**Kick-off: six-axis trimming robot**

Cell builders who trim thermoformed shells, such as baths and vehicle panels, need a six-axis robot arm that carries a router. They buy 300 a year and compare price and uptime. Deliver the arm ready to bolt to a concrete floor, router included; the controller is a separate project.

**Work**
- Payload 50 kg. Load moments up to 216 N m about the forearm's roll and the wrist's bend, 147 N m about the tool flange's axis.
- Reach 2,061 mm from the swivel axis to the wrist centre. The wrist centre must also get 1,700 mm out at every height from 600 to 1,800 mm above the floor.
- Main axes at least 160°/s, wrist axes at least 220°/s. Swivel at least 320° in all.
- Repeatability within 0.1 mm.
- End stops on the three main axes should halt the loaded arm from full speed.

**Fits**
- Existing tools: 100 h7 spigot; 50 H7 recess, 6 deep; six M8 on an 80 mm circle at 0, 45, 135, 180, 225 and 315°; dowel holes of 8 H7 at radius 40 (270°) and 6 H7 at radius 42 (90°).
- Router: the builders' stock 1.2 kW, 20,000 rpm spindle, 65 mm body, 6 mm cutter.
- 24 signal cores and one 8 mm air line, from the base to the elbow.
- Supply 200 V three-phase, mean draw 4 kW.

**Site**
- Plastic and glass-fibre dust, 5 to 40 °C, IP54.
- Floor space for the fixed part 1,000 mm square; mass up to 950 kg.

**Cost and means**
- Works cost €35,000.
- We turn, mill, hob, weld, grind round work, cut and bend sheet, mould plastics and paint. Suppliers cast by every usual method, forge, extrude, heat-treat, plate and grind gear teeth.

# The design

## What 50 kg does to each joint

50 kg is 490 N. A moment of 216 N m puts its centre 216 / 490 = 0.44 m beyond the bend axis.

Links of 870 mm (shoulder to elbow), 210 mm (elbow up to the forearm) and 1,025 mm (to the wrist), with the shoulder 145 mm forward, reach 145 + 870 + √(210² + 1,025²) = 2,061 mm.

The load's longest lever about the elbow is √(210² + 1,025²) + 441 = 1,487 mm, so 729 N m. The parts' own weight adds 310 to 350 N m by estimated masses. About the shoulder the load gives 490 × 2.357 = 1,150 N m, and own weight 1,430 to 1,470.

| Axis | Motor, total ratio | Needed at rest, N m | Rated / peak, N m |
|---|---|---|---|
| Swivel | 3.7 kW, 105 | none | 1,960 / 4,900 |
| Shoulder | 3.7 kW, 141 | 2,580 to 2,620, less 885 from a gas spring | 2,800 / 7,800 |
| Elbow | 2 kW, 111 | 1,040 to 1,080 | 1,078 / 2,695 |
| Roll | 0.9 kW, 95 | about 225 | 265 / 660 |
| Bend | 0.9 kW, 87 | about 225 | 268 / 670 |
| Twist | 0.9 kW, 67 | 147 | 150 / 300 |

The swivel only accelerates. With an estimated 550 kg m² at full stretch, 4,900 N m gives 8.9 rad/s², so 180°/s takes 0.35 s.

## Keeping weight off the elbow, and height under the shoulder

| Question | Chosen | Alternative, at the brief's limits |
|---|---|---|
| Height | Pedestal of 560 mm, shoulder at 1,100 | Base on the floor: shoulder at 540, so at 1,800 mm height the wrist gets only 1,589 mm out |
| Bend and twist motors | Behind the elbow, with shafts through the forearm | At the wrist: 12 kg × 9.81 × 1.025 = 121 N m more, some 23 saved on shafts; the elbow has at most 38 spare |
| Shoulder balance | Gas spring | Counterweight 0.5 m behind the axis: 885 / (9.81 × 0.5) = 180 kg, over the mass limit |
| Forearm | Cast aluminium | Cast iron with the same walls: at least 7.7 kg more at 0.57 m, 43 N m |
| Cables through the swivel | Loop hanging into the pedestal | Loop in the base: at most 325 mm of run, 180 / 0.325 = 554° per metre on cable rated for 360 |

The spring gives 4 kN when extended and 5 kN when shut. With the arm level it pushes with about 4.4 kN on a lever of 201 mm: 885 N m. The shoulder would hold without it, but at 92 to 94% of its rating. Its lower eye lies 14° behind the shoulder's plumb line, so one 350 mm stroke covers the whole range.

## Joints that must not slip or crush

Each joint turns on a bought cycloidal reducer, whose own bearings carry the link; at the bend, a ball bearing also supports the yoke's other cheek. The lower arm hangs on one side, screwed to the shoulder and elbow carriers. At the shoulder, 21 M12 screws at 55 kN, with friction of 0.15, hold 17,500 N m against a peak of 7,800. At the elbow, 18 M10 at 38 kN hold 7,300 against 2,695. Their heads would crush aluminium, so 8 mm hard plates spread the force.

The forearm narrows to 104 mm outside and 82 inside. There the payload bends it with 444 N m, which is 6.6 MPa.

## Two drives through one forearm

The bend motor turns a 29 mm tube, and the twist motor a 12 mm shaft inside it. Mitre gears turn both drives at the wrist. Twist at 360°/s needs about 4,000 rpm, so the tube is made in two halves with a third bearing at their joint; the shaft's whirling speed is then an estimated 8,300 rpm, and that of shaft and tube together 5,700. Three spur gears carry the twist past the bend axis, in a side case on the yoke. Bend and twist are coupled to the axes before them, which the controller must correct.

## Stopping beyond a full turn

A fixed lug would stop the swivel short of ±180°. Here a dog on the turret pushes a lever 20° aside before its pad meets the base. Posts on the lower arm meet polyurethane buffers at shoulder and elbow. The shoulder's peak puts 7,800 / 0.21 = 37 kN on its 48 mm post, 74 mm from the root: 253 MPa in tempered 42CrMo4, which yields at 650 or more. The elbow's post sees 184 MPa at its drive's peak, the swivel's lever about 190.

A full-speed crash asks more, at the swivel alone ½ × 550 × 3.14² = 2,700 J. Before release, metal crush tubes sized for each axis at full speed, with its motor still pushing, must back the polyurethane pads and buffers, and lever, dog, posts and lugs must be resized to suit. At the shoulder the tubes' travel must come out of the axis's range, because the gas spring has little stroke left beyond it. The model doesn't have these changes yet: it still lacks the tubes, and keeps the stop parts at their old sizes and the shoulder's range uncut.

## Seven lines that twist, and a hose that slides

Power, signal and air lines are clamped behind the connector plate, loop through an acetal bush into the pedestal and climb the swivel axis. Their 650 mm of free run takes 180 / 0.65 = 277° per metre.

From the turret a 42 mm sleeve of loose leads, none over 10 mm, follows a rail up the arm. The spindle's hose runs beside it and slides in a ring on the forearm, so that its loop feeds the roll.

## What 300 a year pays for

Sand patterns suit this volume; die-casting tools for links this large do not. The cost aim also settles the spur gears: they are hobbed last in pre-tempered steel, which avoids quench distortion and bought-in tooth grinding.

| Pieces | Material | Process and what it asks |
|---|---|---|
| Base; turret | Cast iron; ductile iron | Sand casting: 1.2° draft, stock on seats |
| Lower arm, elbow housing, forearm, wrist head, yoke | A356 | Cored sand casting, milled |
| Pedestal; tool post | S235 | Welded from plate; from tube and turned ends; joint faces machined afterwards |
| Motor plate, wrist covers, tool plate, spindle clamp | 6061-T6 | Milled or turned |
| Spur gears | 42CrMo4 | Hobbed on ground bores |
| Stop lever, dog and posts | 42CrMo4 | Turned or milled |
| Tubes, cartridges, short shafts, spring pins, tool flange | C45 | Turned; seal tracks hardened and ground |
| Twist shaft | 100Cr6 | Milled soft, hardened, ground |
| Brackets, connector plate | S235 | Laser, brake |
| Load plates | Wear steel 450 HB | Laser, no further cut |
| Jaws, tube mouth, loop bush | Acetal | Milled or turned |

Bought: motors with brakes and absolute encoders, reducers, mitre gears, gas spring, bearings, seals, connectors, junction boxes and spindle.

## Building it from the floor up

The pedestal is welded, machined and fitted with its bush. Turret, swivel reducer and base are joined at the bench, since the carrier's screws enter from below. Then come the shoulder drive, lower arm and spring, elbow, forearm, wrist head with the bend tube, twist shaft, wrist motors, yoke and tool. The lines are clamped untwisted, with the swivel at zero, and the connector plate closes the base. Gauge-pin holes set each axis's zero.

Motors come off from outside, but take their brakes with them, so the arm must be propped first. The swivel's lip seal needs the turret lifted, a price of the shoulder cheek that overhangs it.

## Check against the brief

| Target | Verdict |
|---|---|
| 50 kg; 216, 216, 147 N m | Shoulder and wrist met at rest on rated torque, twist with 147 of 150; elbow to be tested: 1,040 to 1,080 of 1,078 by estimated masses. Unless the weighed parts leave a margin, it needs a lighter forearm or a stronger drive |
| Reach 2,061 mm | Met |
| 1,700 mm out, 600 to 1,800 high | Met: 1,929 at the worst height |
| 160 and 220°/s | Met: 178 and 250 at the slowest |
| Swivel 320° | Met: 360 |
| 0.1 mm repeatability; 4 kW mean from 200 V; IP54 at 5 to 40 °C | To be tested |
| Stops from full speed | **Missed**: they hold the drives' peaks and a run-in at teaching speed; after a full-speed crash their parts are renewed |
| Tool pattern, spindle, user lines | Met: 100 spigot, 50 recess, six M8 on 80, dowel holes of 8 and 6; 65 mm clamp, 6 mm collet; 24 cores and an 8 mm air line |
| 1,000 mm square | Met: 860 |
| 950 kg | Met: 850, estimated |
| €35,000 | Not costed; sand castings and hobbed gears serve it, but quotes and shop hours must be added up before release |
| Bolts to a concrete floor | Four 30 mm holes, 780 mm apart; the anchors' pull is still to be worked out |
| Uptime | Not shown: lives of reducers, gears and bearings need calculating |

Trade-offs I accept:
- The arm needs its hollow pedestal, so it cannot go straight on a floor or wall.
- With the spindle hose fitted, roll and twist are limited to half a turn each way.
- The wrist has no hard stops.
- Other flange patterns need an adapter plate.

Not accepted but open: harness and hose bend tightly with the forearm folded back; their life, like that of the swivel's loop, needs a flexing test, and wider bends if they fail it.

design.py (build123d, millimetres) builds the pieces and their assembly, and ends with product, the parts list, where each made piece names the folder of its shop programs. Part 1 of 5:

FILE: design.py
"""Six-axis trimming robot, 50 kg payload and 2,061 mm reach, on its pedestal with a router spindle."""
import math
from bisect import bisect
from functools import cache
from itertools import accumulate
from typing import NamedTuple

from build123d import *


# Each link has its origin on its axis: x forward, y to the motor side, z up, with the lower arm upright and the forearm level.

# ---------------------------------------------------------------- kinds of feature

WAYS = {"+X": (1, 0, 0), "-X": (-1, 0, 0), "+Y": (0, 1, 0), "-Y": (0, -1, 0), "+Z": (0, 0, 1), "-Z": (0, 0, -1)}
PITCH = {3: 0.5, 4: 0.7, 5: 0.8, 6: 1, 8: 1.25, 10: 1.5, 12: 1.75, 20: 2.5}
CLEARANCE = {3: 3.4, 4: 4.5, 5: 5.5, 6: 6.6, 8: 9, 10: 11, 12: 13.5, 20: 22}
HEAD = {3: 5.5, 4: 7, 5: 8.5, 6: 10, 8: 13, 10: 16, 12: 18, 20: 30}
COUNTERBORE = {4: 8, 5: 10, 6: 11, 8: 15, 10: 18, 12: 20, 20: 40}
CENTRE = ((0, 0),)
DRAFT = 1.2
PILOT_PLAY = 0.05
PRESS = 0.04
TIGHT = 0.02
RING_FIT = 0.01  # bearing seats, k5 and M6
SLIDING_FIT = 0.02  # for the ring that stands still under its load, g6 and G7
MITRE_SHIM = 0.5  # behind each mitre gear; packs of 0.2 to 0.8, in steps of 0.05, set its mounting distance and backlash
LEAD_IN = 0.5
EDGE_BREAK = 0.3  # round the milled faces of the large castings; it is cut but not drawn
SEAL_LEAD = (4, 6)  # DIN 3760: a shaft enters its lip seal by a cone so much thinner and so long


def sign(way):
    return 1 if way[0] == "+" else -1


def back(way):
    return ("-" if way[0] == "+" else "+") + way[1]


def spot(way, level=0, a=0, b=0):
    """The plane that looks along way, at level on that axis and (a, b) on the other two."""
    origin = [a, b]
    origin.insert("XYZ".index(way[1]), level)
    return Plane(origin, x_dir=(0, 1, 0) if way[1] == "X" else (1, 0, 0), z_dir=WAYS[way])


def polar(radius, angle, at=(0, 0)):
    return at[0] + radius * math.cos(math.radians(angle)), at[1] + radius * math.sin(math.radians(angle))


def angle_of(p, at=(0, 0)):
    return math.degrees(math.atan2(p[1] - at[1], p[0] - at[0]))


def circle_of(count, d, start=0, at=(0, 0)):
    return tuple(polar(d / 2, start + k * 360 / count, at) for k in range(count))


def corners(a, b, at=(0, 0)):
    return tuple((at[0] + i * a / 2, at[1] + k * b / 2) for i, k in ((1, 1), (-1, 1), (-1, -1), (1, -1)))


def half_section(profile):
    """The face of a profile of (diameter, height) in the XZ plane."""
    points = [(d / 2, 0, z) for d, z in profile]
    return Face(Wire.make_polygon([p for p, q in zip(points, points[1:] + points[:1]) if p != q]))


def revolved(profile):
    return Solid.revolve(half_section(profile), 360, Axis.Z)


def outline(points):
    """The face of a polygon of (x, y), or (x, y, corner radius), that runs anticlockwise."""
    ends, arcs = [], []
    for before, here, after in zip([points[-1], *points], points, [*points[1:], points[0]]):
        p = Vector(here[:2])
        u, v = (Vector(before[:2]) - p).normalized(), (Vector(after[:2]) - p).normalized()
        radius, half = (*here, 0)[2], math.radians(u.get_angle(v)) / 2
        ends.append((p + u * (radius / math.tan(half)), p + v * (radius / math.tan(half))))
        if radius:
            arcs.append(Edge.make_three_point_arc(ends[-1][0], p + (u + v).normalized() * (radius / math.sin(half) - radius), ends[-1][1]))
    face = Face(Wire.combine(arcs + [Edge.make_line(a[1], b[0]) for a, b in zip(ends, ends[1:] + ends[:1]) if (a[1] - b[0]).length > 1e-6])[0])
    return face if face.normal_at().Z > 0 else -face


def oblong(a0, a1, b0, b1, radius=0):
    return outline([(a0, b0, radius), (a1, b0, radius), (a1, b1, radius), (a0, b1, radius)])


def laid_on(face, way, level):
    """A face drawn in (a, b), as the plane that looks along way sees it, and that plane."""
    plane = spot(way, level)
    if sum(plane.y_dir) < 0:
        face = face.rotate(Axis.X, 180)
    return face if face.normal_at().Z > 0 else -face, plane


def prism(face, way, level, depth):
    face, plane = laid_on(face, way, level)
    return plane * Solid.extrude(face, (0, 0, depth))


class Bore(NamedTuple):
    """Round holes whose mouths look along way. cored: the hole that is there before; fit: to H7; sunk: a countersink's diameter."""
    name: str
    way: str
    mouth: float
    d: float
    depth: float
    points: tuple = CENTRE
    cored: float = 0
    fit: bool = False
    through: bool = False
    lead_in: bool = True
    past_reamer: float = 1
    sunk: float = 0

    @property
    def rim(self):
        return self.sunk or self.d + 2 * LEAD_IN * (self.fit and self.lead_in)

    @property
    def drill(self):
        return round(self.d, 1) - 0.25 * self.fit

    def cutters(self):
        top = [(0, 0), (self.rim, 0), (self.d, (self.d - self.rim) / 2)]
        floor = [(self.d, -self.depth), (0, -self.depth)]
        if self.fit and self.d <= 25 and not self.through:
            drilled = self.depth + self.past_reamer
            floor[1:] = [(self.drill, -self.depth), (self.drill, -drilled), (0, -drilled - 0.3 * self.drill)]
        return [spot(self.way, self.mouth, *p) * revolved(top + floor) for p in self.points]


class Thread(NamedTuple):
    """Tapped holes. drilled: the depth of the core hole, if it runs on as a passage."""
    name: str
    way: str
    mouth: float
    d: float
    depth: float
    points: tuple = CENTRE
    through: bool = False
    fine: float = 0
    drilled: float = 0

    @property
    def pitch(self):
        return self.fine or PITCH[self.d]

    @property
    def core_depth(self):
        return self.drilled or self.depth + (0 if self.through else 3 * self.pitch)

    def cutters(self):
        core = self.d - self.pitch
        floor = [(0, -self.depth)] if self.through else [(core, -self.depth), (core, -self.core_depth), (0, -self.core_depth - 0.3 * core)]
        return [spot(self.way, self.mouth, *p) * revolved([(0, 0), (self.d, 0), (self.d, -self.depth), *floor]) for p in self.points]

    def listed(self):
        return [thread(spot(self.way, self.mouth, *p), self.d, self.pitch, 0, -self.depth) for p in self.points]


class Facing(NamedTuple):
    """A face milled down to level: a circle of that size, or a rectangle (a0, a1, b0, b1). spigot: a round that is left standing."""
    name: str
    way: str
    level: float
    stock: float
    size: object
    at: tuple = (0, 0)
    cored: float = 0
    spigot: float = 0

    def cutters(self):
        if isinstance(self.size, tuple):
            return [prism(oblong(*self.size, 25), self.way, self.level, self.stock)]
        return [spot(self.way, self.level, *self.at) * revolved([(self.spigot, 0), (self.size, 0), (self.size, self.stock), (self.spigot, self.stock)])]


class Pocket(NamedTuple):
    name: str
    way: str
    mouth: float
    depth: float
    faces: tuple

    def cutters(self):
        return [prism(face, back(self.way), self.mouth, self.depth) for face in self.faces]


class Screws(NamedTuple):
    """ISO 4762 screws whose heads look along way and bear at seat; the tapped piece begins at face."""
    name: str
    d: int
    length: int
    way: str
    seat: float
    face: float
    points: tuple = CENTRE

    @property
    def grip(self):
        return abs(self.seat - self.face)

    def holes(self, from_behind=False):
        way, mouth = (back(self.way), self.face) if from_behind else (self.way, self.seat)
        return Bore(self.name + " holes", way, mouth, CLEARANCE[self.d], self.grip, self.points, through=True)

    def sinks(self, depth):
        return Bore(self.name + " seats", self.way, self.seat + sign(self.way) * depth, COUNTERBORE[self.d], depth, self.points)

    def threads(self, through=0):
        return Thread(self.name + " threads", self.way, self.face, self.d, through or math.ceil(self.length - self.grip + 2 * PITCH[self.d]), self.points, bool(through))

    def copies(self, *frames):
        return [frame * spot(self.way, self.seat, *p).location * make_screw(self.d, self.length) for frame in frames for p in self.points]


class Turned(NamedTuple):
    """A piece turned about z: its outside and its bore as (diameter, z), both with z rising."""
    outside: tuple
    bore: tuple = ()

    def profile(self):
        """The closed half section, with a lead-in on each square outer corner."""
        points = [*self.outside, *(self.bore or ((0, self.outside[0][1]), (0, self.outside[-1][1])))[::-1]]
        broken = []
        for before, here, after in zip([points[-1], *points], points, [*points[1:], points[0]]):
            p = Vector(here[0] / 2, here[1])
            u, v = Vector(before[0] / 2, before[1]) - p, Vector(after[0] / 2, after[1]) - p
            if here[0] and abs(u.dot(v)) < 1e-9 and u.cross(v).Z < 0 and min(u.length, v.length) > 2.2 * LEAD_IN:
                broken += [(2 * q.X, q.Y) for q in (p + u.normalized() * LEAD_IN, p + v.normalized() * LEAD_IN)]
            else:
                broken.append(here)
        return broken


def steps(start, *runs):
    """(diameter, z) points from a first z and a (diameter, last z) for each step."""
    return tuple(p for (d, end), begin in zip(runs, (start, *(z for _, z in runs))) for p in ((d, begin), (d, end)))


class Key(NamedTuple):
    """DIN 6885 A, with the depth of its way in the shaft and in the hub."""
    w: float
    h: float
    length: float
    in_shaft: float
    in_hub: float

    def way(self, way, shaft, middle, along_b=False):
        sizes = (middle - self.length / 2, middle + self.length / 2), (-self.w / 2, self.w / 2)
        a, b = sizes[::-1] if along_b else sizes
        return Pocket("Keyway", way, sign(way) * shaft / 2, self.in_shaft, (oblong(*a, *b, self.w / 2),))


class Gear(NamedTuple):
    """A spur gear with a tooth, and its keyway, on +x."""
    # The bar is quenched and tempered to 300 HB first, and the teeth are finish-hobbed last, on the ground bore, to ISO 1328 grade 6 for 15 m/s.
    module: float
    teeth: int
    face: tuple
    blank: Turned
    key: Key = None
    cuts: tuple = ()

    @property
    def shaft(self):
        return min(d for d, _ in self.blank.bore)


class Motor(NamedTuple):
    """A servo motor: flange face at z = 0, shaft along +z."""
    flange: float
    length: float
    spigot: float
    circle: float
    screw: int
    shaft: float
    reach: float
    key: Key
    end_screw: int
    kg: float
    plug: tuple
    rear_sockets: bool = False
    finned: bool = False

    @property
    def plate(self):
        return self.flange / 10

    def screws(self, name, length, way, face, *centres):
        return Screws(name, self.screw, length, way, face + sign(way) * self.plate, face, tuple(p for at in centres for p in circle_of(4, self.circle, 45, at)))

    def sockets(self):
        """The planes at the roots of the power and the encoder socket's threads."""
        if self.rear_sockets:
            return spot("-Z", -self.length - 4, 16, 0), spot("-Z", -self.length - 4, -18, 0)
        return spot("+X", self.flange / 2 + 2, 0, 55 - self.length), spot("+X", ENCODER_CAP[0] / 2 + 5, 0, ENCODER_CAP[1] / 2 - self.length)


class Reducer(NamedTuple):
    """A cycloidal reducer: (diameter, from, to) of case, flange, carrier and input gear along its axis."""
    axis: str
    case: tuple
    flange: tuple
    carrier: tuple
    gear: tuple
    hollow: float
    kg: float
    rib: float = 0


class Inlet(NamedTuple):
    """A panel connector: its centre, its flange's outline, its window's width and height, and the places of its screws."""
    name: str
    at: tuple
    flange: list
    window: tuple
    holes: tuple

    @property
    def screws(self):
        return Screws(self.name + " screw", 4, 8, "-X", PLATE_FRONT - 4, PLATE_FRONT, tuple((self.at[0] + y, self.at[1] + z) for y, z in self.holes))


def thread(plane, d, pitch, start, end, male=False):
    return {"male": male, "d": d, "pitch": pitch, "from": list(plane.origin + plane.z_dir * start), "to": list(plane.origin + plane.z_dir * end)}


def grease_ports(way, mouth, drilled, *points):
    return Thread("Grease ports", way, mouth, 10, 10, points, fine=1, drilled=drilled)


def zero_holes(way, mouth, d, depth, *points, **more):
    """An axis stands at its zero when a gauge pin, or a bridge with two pins, enters the holes on both sides of its joint."""
    return Bore("Zero holes", way, mouth, d, depth, points, fit=True, lead_in=False, **more)


# ---------------------------------------------------------------- axes

SHOULDER = (145, 540)
LOWER_ARM = 870
FOREARM_RISE = 210
FOREARM = 1025
FLANGE_FACE = 175
POSE = {"swivel": 95, "shoulder": 19, "elbow": 31, "roll": 12, "bend": 43, "twist": -25}
RANGE = {"swivel": (-180, 180), "shoulder": (-90, 135), "elbow": (-206, 80), "roll": (-360, 360), "bend": (-125, 125), "twist": (-360, 360)}
OVERRUN = 1  # degrees from the end of a range to its buffer
ZERO_PIN, WRIST_ZERO_PIN = 8, 4

# ---------------------------------------------------------------- bought units

KEY_4, KEY_6, KEY_8, KEY_10 = Key(4, 4, 12, 2.5, 1.8), Key(6, 6, 16, 3.5, 2.8), Key(8, 7, 36, 4, 3.3), Key(10, 8, 36, 5, 3.3)
LOW_KEY = Key(8, 5, 14, 3.1, 2)  # DIN 6885-3, for the 25 seats
MAIN_PLUG, POWER_PLUG, ENCODER_PLUG = (40, 46, 50), (23, 28, 40), (17, 21, 34)  # M40, M23 and M17 circular connectors: thread, diameter, length
SWIVEL_MOTOR = Motor(180, 300, 114.3, 200, 12, 35, 50, KEY_10, 12, 27, MAIN_PLUG, finned=True)
SHOULDER_MOTOR = SWIVEL_MOTOR._replace(length=229, kg=22, finned=False)
ELBOW_MOTOR = Motor(130, 203, 110, 145, 8, 24, 50, KEY_8, 8, 11, POWER_PLUG)
WRIST_MOTOR = Motor(100, 170, 80, 115, 8, 19, 39, KEY_6, 6, 6, POWER_PLUG, True)
MOTOR_SPIGOT, MOTOR_COLLAR = 3, 4
ENCODER_CAP = (84, 25)
PLUG_THREAD = 9
SWIVEL_REDUCER = Reducer("Z", (255, 195, 270), (310, 216, 260), (230, 185, 270), (120, 245, 278), 78, 36, 254)
SHOULDER_REDUCER = Reducer("Y", (280, -98, -2), (325, -78, -50), (245, -108, -2), (55, -60, 20), 40, 44)
ELBOW_REDUCER = Reducer("Y", (208, -120, -36), (244, -103, -85), (182, -130, -36), (40, -85, -7), 30, 17.4)
ROLL_REDUCER = Reducer("X", (166, 232, 292), (200, 262, 288), (126, 232, 300), (72, 190, 262), 40, 13, 248)
BEND_REDUCER = Reducer("Y", (124, -112, -68), (150, -100, -88), (100, -112, -58), (34, -110, -60), 32, 5, -72)
TWIST_REDUCER = Reducer("X", (95, 118, 158), (124, 145, 158), (80, 118, 160), (26, 118, 154), 36, 2.6, 124)
RATIO = {"swivel": 35, "shoulder": 141, "elbow": 111, "roll": 36.6, "bend": 87, "twist": 67}
# Bearings, seals, O-rings and mitre gears
BEARINGS = {"6000": (10, 26, 8), "6801": (12, 21, 5), "6810": (50, 65, 7), "6901": (12, 24, 6), "6905": (25, 42, 9)}
TUBE_SEAL, SHOULDER_SEAL, ELBOW_SEAL, FOREARM_SEAL = (72, 90, 10), (55, 72, 8), (40, 55, 8), (28, 47, 7)
NECK_SEAL, SUPPORT_SEAL = (28, 40, 7), (50, 65, 8)  # DIN 3760; they shut the wrist's grease room toward the forearm and toward the yoke's far cheek
O_RINGS = {"swivel": (140, 3), "shoulder": (120, 3), "elbow": (84, 3), "roll": (114, 2), "bend": (92, 2), "twist": (44, 2), "cover": (152, 2)}
SQUEEZED = 0.8  # the depth of a groove, times the cord
SMALL_SHAFT, LARGE_SHAFT, CROSS_PIN = 12, 25, 4
# A diamond pin clocks a piece by two lands, and leaves it an eightieth of the diameter each way toward the spigot or dowel that locates it
DIAMOND_LAND, DIAMOND_WAIST = 2, 0.75  # the width of a land; across the relieved flanks, times the diameter
MITRE_MODULE = 2
SMALL_MITRE = dict(teeth=20, face=8, bore=SMALL_SHAFT, hub=24, boss=15.5, back=32)
LARGE_MITRE = dict(teeth=30, face=10, bore=LARGE_SHAFT, hub=40, boss=30, back=56)
MITRE_PIN, MITRE_KEY = 26, 48  # from the apex
SMALL_SHIM, LARGE_SHIM = (SMALL_SHAFT + 0.1, 15, MITRE_SHIM), (LARGE_SHAFT + 0.1, 30, MITRE_SHIM)

# ---------------------------------------------------------------- pedestal

PEDESTAL = 560
PEDESTAL_TOP, PEDESTAL_FOOT, PEDESTAL_BOX = (760, 23), (860, 20), (660, 10)  # across, thick
PEDESTAL_STOCK = 2  # the top is faced after welding
PEDESTAL_BEVEL = 1.5  # on the plasma-cut rims of top and foot
PEDESTAL_WALL = PEDESTAL - PEDESTAL_TOP[1] - PEDESTAL_FOOT[1]
GUSSET, GUSSET_SPAN = (85, 180), 440
ANCHORS = corners(780, 780)
# The pedestal is welded tight all round and its foot is bedded in grout, so it shuts the base's room from below
# The trunks' twist loop hangs into the pedestal through a bush, whose round lips keep it off the cut edge and off the sill of the base's window
BUSH_AT, BUSH_LIPS, BUSH_PLAY = (-30, 0), (8, 16), 3  # its centre; the radii of its lower and upper lip; its room in the plasma-cut opening
BUSH_BORE, BUSH_SPIGOT, BUSH_COLLAR, BUSH_HEIGHT = 170, 190, 240, 32
LOOP_BUSH = Turned(steps(-BUSH_HEIGHT, (BUSH_SPIGOT, 0), (BUSH_COLLAR, BUSH_HEIGHT)), steps(-BUSH_HEIGHT, (BUSH_BORE, BUSH_HEIGHT)))
BUSH_WASHER = (6.4, 18, 1.6)
BUSH_SCREWS = Screws("Loop bush screw", 6, 45, "+Z", BUSH_HEIGHT + BUSH_WASHER[2], 0, circle_of(2, 220, 90))
BUSH_HOLES = BUSH_SCREWS._replace(seat=BUSH_HEIGHT).holes()

# ---------------------------------------------------------------- base

FOOT, FOOT_HEIGHT, BASE_HEIGHT, BASE_REAR, BASE_ROOF = 455, 32, 212, -376, 148
CAST_STOCK, CAST_FILLET = 4, 4  # where bosses meet walls without this fillet, the pattern maker adds it
BASE_BOLTS = Screws("Base bolt", 20, 55, "+Z", 33, 0, corners(400, 320) + corners(230, 385))
BASE_WASHER = (21, 37, 3)
BASE_DOWELS = ((195, 195), (-195, -195))  # a round dowel and a diamond pin
BASE_DOWEL = (12, 40, 15)  # diameter, length, and the length that is pressed in
BASE_PIN_COLLAR = (16, 2)  # the diamond pin's collar is shut in between pedestal and base
SWIVEL_CARRIER_SCREWS = Screws("Swivel carrier screw", 12, 55, "-Z", 150, SWIVEL_REDUCER.carrier[1], circle_of(12, 180, 15))
GASKET, SHEET = 1.5, 4  # gaskets are drawn as cut; their screws squeeze them by a sixth
PLATE_BACK = BASE_REAR - GASKET
PLATE_FRONT = PLATE_BACK - SHEET
PLATE_OUTLINE, BASE_OPENING = (-137, 137, 5, 207, 6), (-115, 115, 28, 185, 12)
PLATE_SCREWS = Screws("Connector plate screw", 6, 16, "-X", PLATE_FRONT, BASE_REAR, corners(254, 182, (0, 106)) + ((0, 15), (0, 197), (127, 106), (-127, 106)))
POWER_INLET = Inlet("Power inlet", (-80, 82), [(*p, 5) for p in corners(43.5, 113)], (35, 82), corners(32, 103))
ENCODER_INLET = Inlet("Encoder inlet", (-10, 82), [(0, -45, 9), (20, -27, 8), (20, 27, 8), (0, 45, 9), (-20, 27, 8), (-20, -27, 8)], (28, 52), ((0, 35), (0, -35)))
# Two jaws on pillars behind the plate take the trunks' pull and twist off the contacts
PILLARS, PILLAR = ((52, 40), (-36, 40)), (16, 90)
JAW_FACE, JAW, JAW_SPAN, JAW_LEVELS = PLATE_BACK + PILLAR[1], 15, (-111, 110), (31, 76, 96)
JAW_WAYS = {"shoulder power": -88, "power": -68, "swivel power": -48, "air": -23, "encoder": -10, "user": 58, "spindle": 92}
JAW_BITE = 0.4  # into each sheath, when the jaws are shut
CLAMP_PILLAR = Turned(steps(0, PILLAR))
PILLAR_SCREWS = Screws("Pillar screw", 6, 16, "-X", PLATE_FRONT, PLATE_BACK, PILLARS)
LOWER_JAW_WASHER, UPPER_JAW_WASHER = (6.4, 18, 1.6), (5.3, 15, 1)
LOWER_JAW_SCREWS = Screws("Lower jaw screw", 6, 25, "+X", JAW_FACE + JAW + LOWER_JAW_WASHER[2], JAW_FACE, PILLARS)
UPPER_JAW_SCREWS = Screws("Upper jaw screw", 5, 35, "+Z", JAW_LEVELS[2] + UPPER_JAW_WASHER[2], JAW_LEVELS[1], tuple((JAW_FACE + JAW / 2, y) for y in (-103, -34, 24, 80)))
PILLAR_THREADS = tuple(Thread("End thread", way, end, 6, 14) for way, end in (("-Z", 0), ("+Z", PILLAR[1])))
USER_INLET, SPINDLE_INLET, AIR_INLETS = (58, 72), (98, 72), ((-58, 155), (-94, 155))
ROUND_HOLE, SPINDLE_HOLE, AIR_HOLE = 28, 21, 17  # the spindle's socket takes no signal plug
SOCKET_BARREL = (8, 18)  # the ends of its thread
AIR_PORT, AIR_BODY = (16.66, 1.337, 10), 17  # Rc3/8: diameter, pitch and length; the fitting's height
EARTH_STUD, EARTH_LUG = (-18, 150), (10, 20, 1)
# Earth screws on bare faces: on a boss inside the base, on a boss of its foot
EARTH_SCREWS = tuple(Screws("Earth screw", 5, 10, way, face + sign(way) * EARTH_LUG[2], face, (at,)) for way, face, at in (("-X", -244, (-60, 150)), ("+Z", 37, (-80, -202)), ("+Z", 0, (-80, -310))))
INNER_EARTH, FOOT_EARTH, PEDESTAL_EARTH = EARTH_SCREWS
EARTH_BOSS, EARTH_SEAT = (16, 3), 22  # the boss's diameter and stock, and the cutter that faces it
BLANK_CENTRE = (60, 142)
BLANK_SCREWS = Screws("Blanking cover screw", 4, 8, "-X", PLATE_FRONT - SHEET, PLATE_FRONT, corners(62, 30, BLANK_CENTRE))
BOARD, BOARD_HOLES, STANDOFF = (100, 72, 1.6), (90, 62), (4.2, 8)  # the encoders' backup cells
BOARD_PLUG, CELL_PLUS, CELL_ROWS = (-43, -14), -10, (18, 0, -18)
HOLDER_HOLES = Bore("Cell holder holes", "+Z", BOARD[2], 2.64, BOARD[2], tuple((CELL_PLUS + x, row + y) for row in CELL_ROWS for x, y in ((2.75, 6), (49.23, -6))))  # Keystone 2460
BOARD_LEVEL = PLATE_FRONT + STANDOFF[1]
BOARD_SCREWS = Screws("Board screw", 3, 6, "+X", BOARD_LEVEL + BOARD[2], BOARD_LEVEL, corners(*BOARD_HOLES, BLANK_CENTRE))
# The swivel's stop: a dog pushes a lever aside until its pad meets a lug of the base. All bear twice the drive's peak, 49 kN at the dog
LEVER_PIVOT, LEVER_LEVEL, LEVER_SWING = (-340, 0), 216, 20
LEVER, LEVER_PAD, LEVER_PAD_AT = (160, 44, 24.7), (60, 25, 24), 76  # length, width, height
LEVER_JOURNAL, LEVER_SEAT = 32, 30
LEVER_PIN = Turned(steps(186, (LEVER_SEAT + PRESS, LEVER_LEVEL), (LEVER_JOURNAL - PILOT_PLAY, 241), (42, 246)))
LEVER_PAD_SCREWS = Screws("Lever pad screw", 6, 16, "+Z", 6, 0, ((-18, 0), (18, 0)))
SUMP_FLOOR, TUBE_FOOT, TUBE_TOP, TUBE_BORE = 180, 152, 323, 62
CABLE_TUBE = Turned((*steps(TUBE_FOOT, (70 + 2 * PRESS, SUMP_FLOOR), (TUBE_SEAL[0], TUBE_TOP - SEAL_LEAD[1])), (TUBE_SEAL[0] - SEAL_LEAD[0], TUBE_TOP)),
                    (*steps(TUBE_FOOT, (TUBE_BORE, SUMP_FLOOR), (TUBE_BORE + 1, TUBE_TOP - 6)), (TUBE_BORE + 3, TUBE_TOP)))  # the cables rise through it, clear of the grease
# A bell mouth leads them round the tube's lower edge; its bead snaps over the step in the bore, and holds it when the acetal shrinks
MOUTH_LEDGE = SUMP_FLOOR - TUBE_FOOT + 0.3
MOUTH_BEAD = (*steps(MOUTH_LEDGE, (TUBE_BORE + 0.7, 29.5)), (TUBE_BORE, 32))
TUBE_MOUTH = Turned((*steps(-12, (69, 0), (TUBE_BORE + 0.1, MOUTH_LEDGE)), *MOUTH_BEAD), ((67, -12), (62, -10), (58.5, -6), (57, 0), (57, 28), (59, 32)))
WEEP_HOLES = tuple(Bore("Weep holes", way, sign(way) * 179, 10, 50, ((0, 197.5),), through=True) for way in ("+X", "+Y", "-Y"))  # they drain the well round the reducer outward
SUMP_OUTLET = Thread("Grease outlet", "+Y", 183, 16, 14, ((0, 166),), fine=1.5, drilled=138)
BASE_FIXTURE_HOLES = Bore("Fixture holes", "+Z", 192, 8, 192 - BASE_ROOF, circle_of(12, 214, 15), through=True)  # the carrier covers them
SWIVEL_ZERO = (-235, 105)
BASE_CUTS = (
    Facing("Foot", "-Z", 0, CAST_STOCK + 2, (-410, 250, -245, 245)),
    SWIVEL_CARRIER_SCREWS.sinks(SWIVEL_CARRIER_SCREWS.seat - BASE_ROOF),
    Bore("Bolt holes", "-Z", 0, CLEARANCE[20], FOOT_HEIGHT, BASE_BOLTS.points, through=True),
    Bore("Dowel holes", "-Z", 0, BASE_DOWEL[0], FOOT_HEIGHT, BASE_DOWELS, fit=True, through=True),
    Bore("Collar recess", "-Z", 0, BASE_PIN_COLLAR[0] + 1, BASE_PIN_COLLAR[1] + 0.2, BASE_DOWELS[1:]),
    Facing("Stop lever boss", "+Z", LEVER_LEVEL, CAST_STOCK, 80, LEVER_PIVOT, cored=30),
    Bore("Carrier seat", "+Z", 192, SWIVEL_REDUCER.carrier[0], 7, cored=60, fit=True),
    Bore("Grease sump", "+Z", 185, 120, 185 - SUMP_FLOOR, cored=60),
    Bore("Sump hole", "+Z", SUMP_FLOOR, 10, 12, ((0, 52),)),
    Bore("Cable tube seat", "+Z", SUMP_FLOOR, 70, SUMP_FLOOR - BASE_ROOF, cored=60, fit=True, through=True),
    SWIVEL_CARRIER_SCREWS.holes(from_behind=True),
    Bore("Washer seats", "+Z", FOOT_HEIGHT + 6, COUNTERBORE[20], 8, BASE_BOLTS.points),
    Bore("Lever pin seat", "+Z", LEVER_LEVEL, LEVER_SEAT, LEVER_LEVEL - BASE_OPENING[3], (LEVER_PIVOT,), fit=True, through=True),
    zero_holes("+Z", BASE_HEIGHT, ZERO_PIN, 12, SWIVEL_ZERO),
    Facing("Connector face", "-X", BASE_REAR, CAST_STOCK, (-165, 165, -20, 260)),
    PLATE_SCREWS.threads(),
    *(Bore("Earth seat", screw.way, screw.face + sign(screw.way) * EARTH_BOSS[1], EARTH_SEAT, EARTH_BOSS[1], screw.points) for screw in (INNER_EARTH, FOOT_EARTH)),
)
BASE_JIG_HOLES = (*WEEP_HOLES, SUMP_OUTLET, INNER_EARTH.threads(), FOOT_EARTH.threads())

# ---------------------------------------------------------------- turret

TURRET_FOOT = SWIVEL_REDUCER.flange[2]
TURRET_PLAN = [(232, 0, 200), (190, 205, 70), (-235, 205, 80), (-260, 0, 300), (-254, -205, 40), (190, -205, 50)]
CHEEK, CHEEK_FACE, SHOULDER_MOTOR_FACE = 340, SHOULDER_REDUCER.flange[2], 24
SWIVEL_MOTOR_FACE, TURRET_PAD = 340, 301
SWIVEL_WHEEL_SCREWS = Screws("Swivel wheel screw", 8, 25, "+Z", 291, SWIVEL_REDUCER.gear[2], circle_of(6, 100))
SWIVEL_WHEEL = Gear(2.5, 84, (275, 300), Turned(steps(275, (215, 300)), steps(275, (120, 278), (78, 300))), cuts=(SWIVEL_WHEEL_SCREWS.sinks(9), SWIVEL_WHEEL_SCREWS.holes()))
SWIVEL_PINION = Gear(2.5, 28, (38, 66), Turned(steps(MOTOR_COLLAR, (56, 38), (75, 66)), steps(MOTOR_COLLAR, (35, 51), (43, 66))), KEY_10)
SWIVEL_MOTOR_ANGLE = 117
SWIVEL_MOTOR_AT = polar(SWIVEL_WHEEL.module * (SWIVEL_WHEEL.teeth + SWIVEL_PINION.teeth) / 2, SWIVEL_MOTOR_ANGLE)
SWIVEL_MOTOR_SCREWS = SWIVEL_MOTOR.screws("Swivel motor screw", 30, "+Z", SWIVEL_MOTOR_FACE, SWIVEL_MOTOR_AT)
SWIVEL_PINION_SCREW = Screws("Swivel pinion screw", 12, 30, "+Z", 57, SWIVEL_MOTOR.reach)
SWIVEL_CIRCLE = circle_of(18, 283, 10)
SWIVEL_TOP_SCREWS = Screws("Swivel top screw", 12, 90, "+Z", 328, TURRET_FOOT, SWIVEL_CIRCLE[9:15])
SWIVEL_CASE_SCREWS = Screws("Swivel case screw", 12, 50, "-Z", 229, TURRET_FOOT, SWIVEL_CIRCLE[15:] + SWIVEL_CIRCLE[:5] + SWIVEL_CIRCLE[7:9])
TUBE_SEAL_LEVEL = 311
# The grommet shuts the top of the cable tube; a band squeezes its slit neck on the trunks and against a bracket of the turret
GROMMET, GROMMET_NECK, GROMMET_RIM, GROMMET_LEVEL = (80, 10), (60, 34), (65, 37), 325  # the diameter and top of each
GROMMET_SPACER, GROMMET_BAND, TONGUE = (6.4, 14, 6), (12, 0.8), 24
GROMMET_SCREWS = Screws("Grommet bracket screw", 6, 20, "+Z", 342, 332, ((0, -80), (0, -104)))
# Each cable through the swivel: its diameter, and its radius and angle in the grommet.
TRUNKS = {"power": (18, 0, 0), "shoulder power": (14, 20, 60), "swivel power": (14, 20, 130), "encoder": (10, 20, 190), "user": (10, 20, 245), "air": (8, 20, 300), "spindle": (8, 20, 350)}
TWIST_RUN = 650  # they hang free along the axis, from the grommet down to the turn of their loop
LOOP_LEVEL = GROMMET_LEVEL - TWIST_RUN
DROP_RADIUS, DROP_LEVEL = 110, -45  # their bend from the jaws down through the bush, and its end
SHOULDER_CASE_SCREWS = Screws("Shoulder case screw", 12, 50, "-Y", *SHOULDER_REDUCER.flange[1:], circle_of(16, 302, 11.25, SHOULDER))
SHOULDER_MOTOR_SCREWS = SHOULDER_MOTOR.screws("Shoulder motor screw", 35, "+Y", SHOULDER_MOTOR_FACE, SHOULDER)
SHOULDER_GEAR_SCREW = Screws("Shoulder gear screw", 12, 55, "+Z", SHOULDER_MOTOR_FACE - SHOULDER_REDUCER.gear[1], SHOULDER_MOTOR.reach)
SHOULDER_SEAL_LEVEL = 9
STOP_LUG, BUFFER = (210, 48), (50, 20)  # the post's swing and diameter; the buffer's diameter and height
ZERO_TAB = (30, 16)  # wide, thick
LIFTING_PADS, LIFTING_FACE = {"-Y": -105, "+Y": 105}, 211  # for the shipping brackets
SPRING_DROP, SPRING_TOP, SPRING_PLANE, ARM_OUTSIDE = 245, (0, 565), -250, -212
SPRING_LEAD = 14  # degrees that the lower eye lies behind the axis, so that one stroke covers the shoulder's range
SPRING_FOOT = polar(SPRING_DROP, -90 - SPRING_LEAD, SHOULDER)
LOWER_EYE, UPPER_EYE = (100, 72, 28), (64, 44, 42)  # diameter, width, and the depth of the pin's seat
GUARD_SCREWS = Screws("Guard screw", 6, 12, "+Y", SHOULDER_MOTOR_FACE + SHEET, SHOULDER_MOTOR_FACE, ((-40, 122), (40, 122)))
GUARD_TURNS = (0, 90)  # two plates over the shoulder motor
HARNESS, HARNESS_PLANE, STRAP = 42, -322, 8
STRAP_FACE = HARNESS_PLANE + HARNESS / 2
SADDLE_AT = (-50, 357)
BRACKET_SCREWS = Screws("Bracket screw", 8, 20, "+Z", TURRET_PAD + STRAP, TURRET_PAD, ((SADDLE_AT[0] - 14, -190), (SADDLE_AT[0] + 14, -190)))
SADDLE_SCREWS = Screws("Saddle screw", 6, 10, "-Y", STRAP_FACE - 3, STRAP_FACE, ((SADDLE_AT[0], SADDLE_AT[1] - 32), (SADDLE_AT[0], SADDLE_AT[1] + 32)))
SADDLE_SCREW = SADDLE_SCREWS._replace(points=SADDLE_SCREWS.points[1:])  # a hose clip and its screw take the lower hole
BRACKET_TOP, THIN_SHEET = 420, 2
HARNESS_COVER_SCREWS = Screws("Harness cover screw", 4, 10, "+Z", BRACKET_TOP + THIN_SHEET, BRACKET_TOP, tuple((SADDLE_AT[0] + x, STRAP_FACE + STRAP / 2) for x in (-18, 18)))
TURRET_BOX = (-246, -170, -145, -22, TURRET_PAD, 405)
TURRET_BOX_SCREWS = Screws("Turret box screw", 6, 16, "+Z", TURRET_PAD + 4, TURRET_PAD, corners(68, 139, (-208, -83.5)))
TURRET_PORTS = (grease_ports("+Z", 330, 22, (35, -80)), grease_ports("+Y", SHOULDER_MOTOR_FACE, 22, (SHOULDER[0] - 104, SHOULDER[1] + 40), (SHOULDER[0] - 104, SHOULDER[1] - 40)))


def swung(angle, x, z, axis=SHOULDER):
    """Where a point of the lower arm lies on the next link, turned by that angle about their axis."""
    return polar(z, 90 - angle, polar(x, -angle, axis))


def buffer_places(axis, angles, face, y, swing):
    """The buffers' seats, on lugs that lean with the pattern's draft."""
    return [Pos(axis[0], 0, axis[1]) * Rot(0, angle, 0) * Pos(side * face, 0, swing) * Rot(0, 0, side * DRAFT) * spot("-X" if side > 0 else "+X", 0, y).location for angle, side in angles]


STOP_FACE = STOP_LUG[1] / 2 + BUFFER[1]
STOP_ANGLES = ((RANGE["shoulder"][1] + OVERRUN, 1), (RANGE["shoulder"][0] - OVERRUN, -1))
BUFFER_PLACES = buffer_places(SHOULDER, STOP_ANGLES, STOP_FACE, -26, STOP_LUG[0])
BUFFER_THREAD = Thread("Buffer thread", "+Z", 0, 8, 16)
DOG, DOG_AT, DOG_SEAT = 40, (200, 0), (255, 293)
STOP_DOG = Turned(steps(218, (DOG + PRESS, DOG_SEAT[1])))
TURRET_DRAINS = Bore("Drain holes", "+Z", 297, 8, 43, ((150, 170), (192, -130), (205, -70), (-205, 165), (-200, 105), (-230, 55), (150, -185), (52, 185)), through=True)
TURRET_CUTS = (
    Facing("Swivel face", "-Z", TURRET_FOOT, 8, 316, cored=240),
    Bore("Swivel case seat", "-Z", TURRET_FOOT, SWIVEL_REDUCER.case[0], 12, cored=222, fit=True),
    SWIVEL_CASE_SCREWS.threads(),
    Bore("Stop dog seat", "-Z", DOG_SEAT[0], DOG, DOG_SEAT[1] - DOG_SEAT[0], (DOG_AT,), fit=True, lead_in=False),
    zero_holes("-Z", 256, ZERO_PIN, 39, SWIVEL_ZERO, through=True),
    Facing("Cheek face", "-Y", CHEEK_FACE, 3, 346, SHOULDER, cored=260),
    Facing("Spring boss", "-Y", ARM_OUTSIDE, 3, 80, SPRING_FOOT),
    Bore("Shoulder case seat", "-Y", CHEEK_FACE, SHOULDER_REDUCER.case[0], 50, (SHOULDER,), cored=262, fit=True),
    Bore("Shoulder grease room", "-Y", 0, 236, 4, (SHOULDER,)),
    Bore("Spring pin seat", "-Y", ARM_OUTSIDE, 30, LOWER_EYE[2], (SPRING_FOOT,), fit=True),
    Thread("Cap screw thread", "-Y", ARM_OUTSIDE + LOWER_EYE[2], 8, 15, (SPRING_FOOT,)),
    SHOULDER_CASE_SCREWS.threads(),
    Facing("Shoulder motor face", "+Y", SHOULDER_MOTOR_FACE, 3, (-20, 310, 445, 700)),
    Bore("Shoulder motor seat", "+Y", SHOULDER_MOTOR_FACE, SHOULDER_MOTOR.spigot, 5, (SHOULDER,), fit=True),
    Bore("Shoulder seal seat", "+Y", 19, SHOULDER_SEAL[1], 19 - SHOULDER_SEAL_LEVEL, (SHOULDER,), fit=True),
    Bore("Shoulder gear way", "+Y", SHOULDER_SEAL_LEVEL, 60, 5, (SHOULDER,), through=True),
    SHOULDER_MOTOR_SCREWS.threads(through=20),
    zero_holes("+Y", ZERO_TAB[1], ZERO_PIN, ZERO_TAB[1], swung(0, 0, STOP_LUG[0]), through=True),
    *(Thread("Lifting threads", way, sign(way) * LIFTING_FACE, 12, 20, ((x, 278), (x, 312))) for way, x in LIFTING_PADS.items()),
    GUARD_SCREWS._replace(points=tuple(swung(turn, *p) for turn in GUARD_TURNS for p in GUARD_SCREWS.points)).threads(),
    Facing("Swivel motor face", "+Z", SWIVEL_MOTOR_FACE, 8, (-195, 60, 32, 245)),
    Facing("Junction box pad", "+Z", TURRET_PAD, 7, (-285, -166, -190, 30)),
    Facing("Bracket pad", "+Z", TURRET_PAD, 7, (-82, -10, -235, -165)),
    Bore("Swivel motor seat", "+Z", SWIVEL_MOTOR_FACE, SWIVEL_MOTOR.spigot, 5, (SWIVEL_MOTOR_AT,), fit=True),
    Bore("Pinion room", "+Z", 335, 82, 65, (SWIVEL_MOTOR_AT,)),
    Bore("Tube seal seat", "-Z", 310, TUBE_SEAL[1], TUBE_SEAL_LEVEL + TUBE_SEAL[2] - 310, cored=70, fit=True),
    Bore("Grommet seat", "-Z", TUBE_SEAL_LEVEL + TUBE_SEAL[2], GROMMET[0], 27, cored=70, fit=True, through=True, lead_in=False),
    SWIVEL_MOTOR_SCREWS.threads(),
    BRACKET_SCREWS.threads(),
    TURRET_BOX_SCREWS.threads(),
    SWIVEL_TOP_SCREWS.sinks(9),
    SWIVEL_TOP_SCREWS._replace(seat=337).holes(from_behind=True),
    Bore("Grease port seat", "+Z", 337, 20, 7, TURRET_PORTS[0].points),
    Bore("Spacer seats", "+Z", 337, 20, 337 - GROMMET_SCREWS.face, GROMMET_SCREWS.points),
    GROMMET_SCREWS.threads(),
    *TURRET_PORTS,
)

# ---------------------------------------------------------------- lower arm and gas spring

ARM_PARTING = -170
# Sections along the arm: height, half width, outer face, inner face, fullness.
ARM_ROWS = [(-168, 168, ARM_OUTSIDE, -108, 6), (70, 153, ARM_OUTSIDE, -108, 6), (170, 120, ARM_OUTSIDE, -108, 5.5), (280, 106, ARM_OUTSIDE, -110, 5), (450, 104, -210, -136, 5),
            (590, 104, -210, -136, 5), (665, 105, -262, -136, 4.5), (750, 110, -262, -136, 4.5), (840, 124, -192, -134, 5.5), (996, 126, -190, -134, 6)]
# The hollow inside it
ARM_ROOM_ROWS = [(70, 122, -194, -126, 4), (175, 101, -194, -126, 4), (280, 88, -194, -128, 4), (450, 86, -193, -153, 4), (600, 86, -193, -153, 4), (675, 84, -238, -153, 4), (750, 84, -238, -153, 4)]
ARM_CORE_HOLES, ARM_CAP = ((0, 300, -104), (0, 655, -133)), (62, 8)  # x, z and the face of each; the caps' diameter and height
ARM_DISH = -140
# Two pressed posts meet the buffers of the shoulder and the elbow
ELBOW_LUG, ELBOW_BUFFER = (144, 30), (40, 15)
STOP_SEAT = Bore("Stop post seat", "+Y", -100, STOP_LUG[1], 80, ((0, STOP_LUG[0]),), cored=38, fit=True)
ELBOW_STOP_SEAT = Bore("Elbow post seat", "+Y", -131, ELBOW_LUG[1], 50, ((0, LOWER_ARM - ELBOW_LUG[0]),), fit=True)
STOP_POST, ELBOW_POST = (Turned(steps(seat.mouth - seat.depth, (seat.d + 1.5 * PRESS, tip))) for seat, tip in ((STOP_SEAT, -4), (ELBOW_STOP_SEAT, -85)))
STOP_POST_HOLE, ELBOW_POST_HOLE = (zero_holes("+Z", post.outside[-1][1], ZERO_PIN, 10, (0, 0), past_reamer=0.1) for post in (STOP_POST, ELBOW_POST))
ARM_PADS = ((122, 750), (-117, 690), (-128, 200))  # on the arm's edges: x of the face, and z
LOAD_PLATE = 8  # hard plates spread the screws' preload, 55 kN at the shoulder and 38 kN at the elbow, to about 100 MPa on the casting
POCKET_FLOOR = -162
SHOULDER_GROUPS, ELBOW_GROUPS = (90, 210, 330), (30, 150, 270)
SHOULDER_ROWS, ELBOW_ROWS = ((108, (-24, -12, 0, 12, 24)), (84, (9, -9))), ((78, (-22.5, -7.5, 7.5, 22.5)), (58, (10, -10)))  # radius, and angles from the group's middle


def screw_groups(rows, groups=(0,), at=(0, 0)):
    return tuple(polar(r, group + a, at) for group in groups for r, angles in rows for a in angles)


SHOULDER_ARM_SCREWS = Screws("Shoulder arm screw", 12, 65, "-Y", ARM_DISH - LOAD_PLATE, SHOULDER_REDUCER.carrier[1], screw_groups(SHOULDER_ROWS, SHOULDER_GROUPS))

ELBOW_ARM_SCREWS = Screws("Elbow arm screw", 10, 60, "-Y", POCKET_FLOOR - LOAD_PLATE, ELBOW_REDUCER.carrier[1], screw_groups(ELBOW_ROWS, ELBOW_GROUPS, (0, LOWER_ARM)))
# A diamond pin in each carrier clocks the arm on its spigot
ARM_DOWEL = (10, 24, 12)  # diameter, length, and the length of the pressed shank
SHOULDER_DOWEL, ELBOW_DOWEL = (Bore("Dowel hole", "-Y", reducer.carrier[1], ARM_DOWEL[0] - TIGHT, ARM_DOWEL[2], (at,), fit=True)
                               for reducer, at in ((SHOULDER_REDUCER, polar(96, 30)), (ELBOW_REDUCER, polar(57, 63))))
ARM_DOWEL_HOLES = tuple(hole._replace(way="+Y", d=ARM_DOWEL[0], depth=hole.depth + 1, past_reamer=0.1, points=tuple((x, z + rise) for x, z in hole.points)) for hole, rise in ((SHOULDER_DOWEL, 0), (ELBOW_DOWEL, LOWER_ARM)))
SCREW_POCKET = [(45, -18, 12), (76, -50, 11), (93, 0, 60), (76, 50, 11), (45, 18, 12)]
CAST_POCKET = [(50, -15, 9), (75, -41, 7), (88, 0, 55), (75, 41, 7), (50, 15, 9)]
SHOULDER_PLATE = [(68, -26, 8), (101, -68, 8), (133, 0, 121), (101, 68, 8), (68, 26, 8)]


def screw_pockets(points):
    return tuple(Pos(0, LOWER_ARM) * Rot(0, 0, group) * outline(points) for group in ELBOW_GROUPS)


RAIL_X, RAIL_PAD, BAND_LEVELS = -25, -266, (275, 315, 535, 575)
RAIL_WIDTH, RAIL, RAIL_ENDS = 40, 12, (262, 750)  # a flat bar that holds the harness clear of the gas spring's sweep
RAIL_OUTLINE, RAIL_BEVEL = oblong(RAIL_X - RAIL_WIDTH / 2, RAIL_X + RAIL_WIDTH / 2, *RAIL_ENDS, 8), 0.5
RAIL_SCREWS = Screws("Rail screw", 8, 40, "-Y", STRAP_FACE + 8, RAIL_PAD + 2, ((RAIL_X, 690), (RAIL_X, 730)))
RAIL_CUTS = (RAIL_SCREWS.sinks(8), RAIL_SCREWS._replace(face=STRAP_FACE + RAIL).holes())
RAIL_SPACER = Turned(steps(STRAP_FACE + RAIL, (28, RAIL_SCREWS.face)), steps(STRAP_FACE + RAIL, (CLEARANCE[8], RAIL_SCREWS.face)))
ARM_PORTS = (Thread("Grease outlets", "-Y", ARM_DISH - 3, 10, 27, circle_of(3, 76, 30), through=True, fine=1),
             Thread("Grease outlets", "-Y", -193, 10, 27, circle_of(2, 34, 0, (0, LOWER_ARM)), through=True, fine=1))
ARM_CUTS = (
    Facing("Shoulder face", "+Y", -103, 3, 290, cored=108),
    Facing("Elbow face", "+Y", -125, 3, 230, (0, LOWER_ARM), cored=72),
    Bore("Shoulder carrier seat", "+Y", -103, SHOULDER_REDUCER.carrier[0], 5, cored=100, fit=True),
    Bore("Elbow carrier seat", "+Y", -125, ELBOW_REDUCER.carrier[0], 5, ((0, LOWER_ARM),), cored=68, fit=True),
    *(Bore("Cap seat", "+Y", face, *ARM_CAP, ((x, z),), cored=48, fit=True) for x, z, face in ARM_CORE_HOLES),
    STOP_SEAT,
    ELBOW_STOP_SEAT,
    Facing("Dish floor", "-Y", ARM_DISH, 3, 244, spigot=120),
    Facing("Spring boss", "-Y", ARM_OUTSIDE, 3, 76, SPRING_TOP),
    Bore("Rail spacer seats", "-Y", RAIL_PAD, 30, RAIL_SCREWS.face - RAIL_PAD, RAIL_SCREWS.points),
    Pocket("Screw pockets", "-Y", -256, POCKET_FLOOR + 256, screw_pockets(SCREW_POCKET)),
    Bore("Spring pin seat", "-Y", ARM_OUTSIDE, 30, UPPER_EYE[2], (SPRING_TOP,), fit=True),
    Thread("Cap screw thread", "-Y", ARM_OUTSIDE + UPPER_EYE[2], 8, 15, (SPRING_TOP,)),
    SHOULDER_ARM_SCREWS.holes(),
    ELBOW_ARM_SCREWS.holes(),
    RAIL_SCREWS.threads(),
)
SPRING_SHUT, SPRING_STROKE = 462, 350  # eye to eye: it has stroke left with the front buffer squashed
SPRING_TUBE, SPRING_BORE, SPRING_ROD = 65, 55, 25  # 82 bar on the rod give 4 kN, and 5 kN when it is shut
SPRING_SLEEVE, SPRING_NECK = (70, 370), 22  # a dust sleeve's diameter and length; it is crimped into the rod's neck
CAP_THICKNESS, CAP_SCREW = 6, 120  # each cap's screw goes through its pin into the casting


def spring_pin(eye):
    near, far = ARM_OUTSIDE - SPRING_PLANE - eye[1] / 2, ARM_OUTSIDE - SPRING_PLANE + eye[1] / 2 + 0.2
    return Turned(steps(2 - eye[2], (30 + PRESS, 0), (40, near), (30 - PILOT_PLAY, far)), steps(2 - eye[2], (11, far)))


def spring_cap(eye):
    return Turned(((eye[0] - 6, 0), (eye[0] - 6, CAP_THICKNESS - 2), (eye[0] - 10, CAP_THICKNESS)), ((9, 0), (9, 1.5), (18, CAP_THICKNESS)))


# ---------------------------------------------------------------- elbow housing

ROLL_AXIS = (0, FOREARM_RISE)
ELBOW_HUB, ELBOW_FACE, ELBOW_MOTOR_FACE, ELBOW_SEAL_LEVEL = 256, ELBOW_REDUCER.flange[2], -3, -20
GEAR_CASE, GEAR_CASE_REAR, WRIST_MOTOR_FACE, NOSE_FACE = 260, 114, 100, ROLL_REDUCER.flange[1]
HUB_TANGENTS = (62, 287)
BELLY = [(*polar(185, HUB_TANGENTS[1] + 90, polar(ELBOW_HUB / 2, HUB_TANGENTS[1])), 150), (266, 75, 90), (266, 215, 14)]
WRIST_CENTRES = 72
WRIST_MOTOR_ANGLES = {"roll": 180, "bend": 47, "twist": -47}
WRIST_MOTORS_AT = {axis: polar(WRIST_CENTRES, angle, ROLL_AXIS) for axis, angle in WRIST_MOTOR_ANGLES.items()}
ELBOW_CASE_SCREWS = Screws("Elbow case screw", 10, 40, "-Y", *ELBOW_REDUCER.flange[1:], circle_of(12, 227, 15))
ELBOW_MOTOR_SCREWS = ELBOW_MOTOR.screws("Elbow motor screw", 30, "+Y", ELBOW_MOTOR_FACE, (0, 0))
ELBOW_GEAR_SCREW = Screws("Elbow gear screw", 8, 45, "+Z", ELBOW_MOTOR_FACE - ELBOW_REDUCER.gear[1], ELBOW_MOTOR.reach)
ROLL_CASE_SCREWS = Screws("Roll case screw", 8, 45, "+X", ROLL_REDUCER.flange[2], NOSE_FACE, circle_of(12, 184, 15, ROLL_AXIS))
MOTOR_PLATE = [(-128, 138, 12), (1.5, 142, 10.5), (1.5, 104, 8), (103, 104, 10), (128, 190, 60), (128, 230, 60), (103, 316, 10), (-20, 328, 60), (-128, 282, 20)]
MOTOR_PLATE_SCREWS = Screws("Motor plate screw", 8, 30, "-X", WRIST_MOTOR_FACE, GEAR_CASE_REAR, ((-92, 149), (-42, 149), (112, 188), (112, 232), (-20, 312), (-92, 275)))
MOTOR_PLATE_DOWELS = ((-55, 290), (112, 210))  # a round dowel and a diamond pin
MOTOR_PLATE_DOWEL = (8, 20, 11)  # diameter, length, and the length that is pressed in
WRIST_MOTOR_SCREWS = WRIST_MOTOR.screws("Wrist motor screw", 22, "-X", WRIST_MOTOR_FACE, *WRIST_MOTORS_AT.values())
ELBOW_PAD, ELBOW_PAD_SIDE, NOSE_LUG = 342, 96, 52
ELBOW_BOX = (122, 212, -75, 75, ELBOW_PAD, FOREARM_RISE + 187)
ELBOW_BOX_SCREWS = Screws("Elbow box screw", 6, 16, "+Z", ELBOW_PAD + 4, ELBOW_PAD, corners(66, 166, (167, 0)))
OUTLET_PAD, OUTLET_FACE = 134, 196
OUTLET_SCREWS = Screws("Outlet bracket screw", 6, 16, "+Y", OUTLET_PAD + SHEET, OUTLET_PAD, ((165, 190), (165, 230)))
USER_OUTLET, AIR_OUTLETS = (170, 246), ((170, 170), (170, 206))
# With the forearm level, the wrist's gear case is filled from its belly up to the level plug: 3 kg of semi-fluid grease under a quarter of air.
# Warming by 40 K adds 0.25 bar; the relief valve at the top opens at 0.3, and the seals bear 0.5
ELBOW_PORTS = (grease_ports("+Y", ELBOW_MOTOR_FACE, 31, (-20, 84), (20, -84)), grease_ports("+Y", 68, 16, (165, -35)), grease_ports("-Y", -122, 20, (167, 240)))
RELIEF_PORT = grease_ports("+Y", ELBOW_PAD_SIDE - 2, 54, (167, 312))
ELBOW_STOP_FACE, ELBOW_STOP_RING = ELBOW_LUG[1] / 2 + ELBOW_BUFFER[1], (252, 336)  # a lug between these diameters carries both buffers
ELBOW_STOP_ANGLES = ((180 - RANGE["elbow"][0] + OVERRUN, 1), (180 - RANGE["elbow"][1] - OVERRUN, -1))
ELBOW_BUFFER_PLACES = buffer_places((0, 0), ELBOW_STOP_ANGLES, ELBOW_STOP_FACE, -105, ELBOW_LUG[0] + 1)
HOSE_CLIP_SCREW, HOSE_CLIP_AT = Screws("Hose clip screw", 6, 16, "+Z", 2, 0), (134, 312)
ELBOW_CUTS = (
    Facing("Elbow face", "-Y", ELBOW_FACE, 3, 250, cored=190),
    Bore("Elbow case seat", "-Y", ELBOW_FACE, ELBOW_REDUCER.case[0], 51, cored=192, fit=True),
    ELBOW_CASE_SCREWS.threads(),
    HOSE_CLIP_SCREW.threads()._replace(way="-Y", mouth=-ELBOW_PAD_SIDE, points=(HOSE_CLIP_AT,)),
    Facing("Elbow motor face", "+Y", ELBOW_MOTOR_FACE, 3, (-150, 110, -175, 150)),
    Facing("Outlet pad", "+Y", OUTLET_PAD, 3, (125, 210, 155, 265)),
    Bore("Elbow motor seat", "+Y", ELBOW_MOTOR_FACE, ELBOW_MOTOR.spigot, 5, fit=True),
    Bore("Elbow seal seat", "+Y", -8, ELBOW_SEAL[1], -8 - ELBOW_SEAL_LEVEL, fit=True),
    Bore("Elbow gear way", "+Y", ELBOW_SEAL_LEVEL, 44, 12, through=True),
    ELBOW_MOTOR_SCREWS.threads(),
    zero_holes("+Y", ELBOW_MOTOR_FACE, ZERO_PIN, 62, (0, -ELBOW_LUG[0]), through=True),
    OUTLET_SCREWS.threads(),
    Bore("Grease port seat", "+Y", 70, 20, 2, ELBOW_PORTS[1].points),
    Bore("Level plug seat", "-Y", -GEAR_CASE / 2, 20, GEAR_CASE / 2 + ELBOW_PORTS[2].mouth, ELBOW_PORTS[2].points),
    Bore("Relief valve seat", "+Y", ELBOW_PAD_SIDE, 20, ELBOW_PAD_SIDE - RELIEF_PORT.mouth, RELIEF_PORT.points),
    *ELBOW_PORTS,
    RELIEF_PORT,
    Facing("Nose face", "+X", NOSE_FACE, 6, 212, ROLL_AXIS, cored=150),
    Bore("Roll case seat", "+X", NOSE_FACE, ROLL_REDUCER.case[0], 32, (ROLL_AXIS,), cored=156, fit=True),
    ROLL_CASE_SCREWS.threads(),
    Facing("Motor plate face", "-X", GEAR_CASE_REAR, 4, (-160, 160, 134, 370)),
    Facing("Motor plate face, lower lobe", "-X", GEAR_CASE_REAR, 4, (1, 160, 55, 190)),
    Facing("Junction box pad", "+Z", ELBOW_PAD, 5, (95, 275, -115, 115)),
    ELBOW_BOX_SCREWS.threads(),
    Thread("Equipment threads", "+Z", ELBOW_PAD, 8, 16, ((238, -14), (238, 14))),
    zero_holes("+Z", ELBOW_PAD, WRIST_ZERO_PIN, 7, (251, 0)),
)
ELBOW_JIG_HOLES = (MOTOR_PLATE_SCREWS.threads(), Bore("Dowel holes", "-X", GEAR_CASE_REAR, MOTOR_PLATE_DOWEL[0] - TIGHT, MOTOR_PLATE_DOWEL[2] + 1, MOTOR_PLATE_DOWELS, fit=True, past_reamer=0.1))
MOTOR_PLATE_THICKNESS = GEAR_CASE_REAR - WRIST_MOTOR_FACE
PIN_COLLAR = (11, 2)  # the diamond pin's collar is shut in between housing and plate
PIN_COLLAR_RECESS = Bore("Collar recess", "+X", GEAR_CASE_REAR, PIN_COLLAR[0] + 1, PIN_COLLAR[1] + 0.2, MOTOR_PLATE_DOWELS[1:])
MOTOR_PLATE_CUTS = (
    Bore("Motor seats", "-X", WRIST_MOTOR_FACE, WRIST_MOTOR.spigot, MOTOR_PLATE_THICKNESS, tuple(WRIST_MOTORS_AT.values()), fit=True, through=True),
    Bore("Dowel holes", "-X", WRIST_MOTOR_FACE, MOTOR_PLATE_DOWEL[0], MOTOR_PLATE_THICKNESS, MOTOR_PLATE_DOWELS, fit=True, through=True),
    PIN_COLLAR_RECESS,
    MOTOR_PLATE_SCREWS.holes(),
    WRIST_MOTOR_SCREWS.threads(through=MOTOR_PLATE_THICKNESS),
)

# ---------------------------------------------------------------- wrist gearing in the elbow, and the forearm

# The wheels' z is the distance from the elbow axis, the pinions' that from the motor's face
ROLL_WHEEL_SCREWS = Screws("Roll wheel screw", 5, 25, "-Z", 177, ROLL_REDUCER.gear[1], circle_of(6, 58))
TUBE_REAR_BEARING, TUBE_FRONT_BEARING = 171, -LARGE_MITRE["back"] - MITRE_SHIM - BEARINGS["6905"][2]
FLOAT = 0.6  # the rear bearing's outer ring slides in its G7 seat as the warm forearm outgrows the steel tube
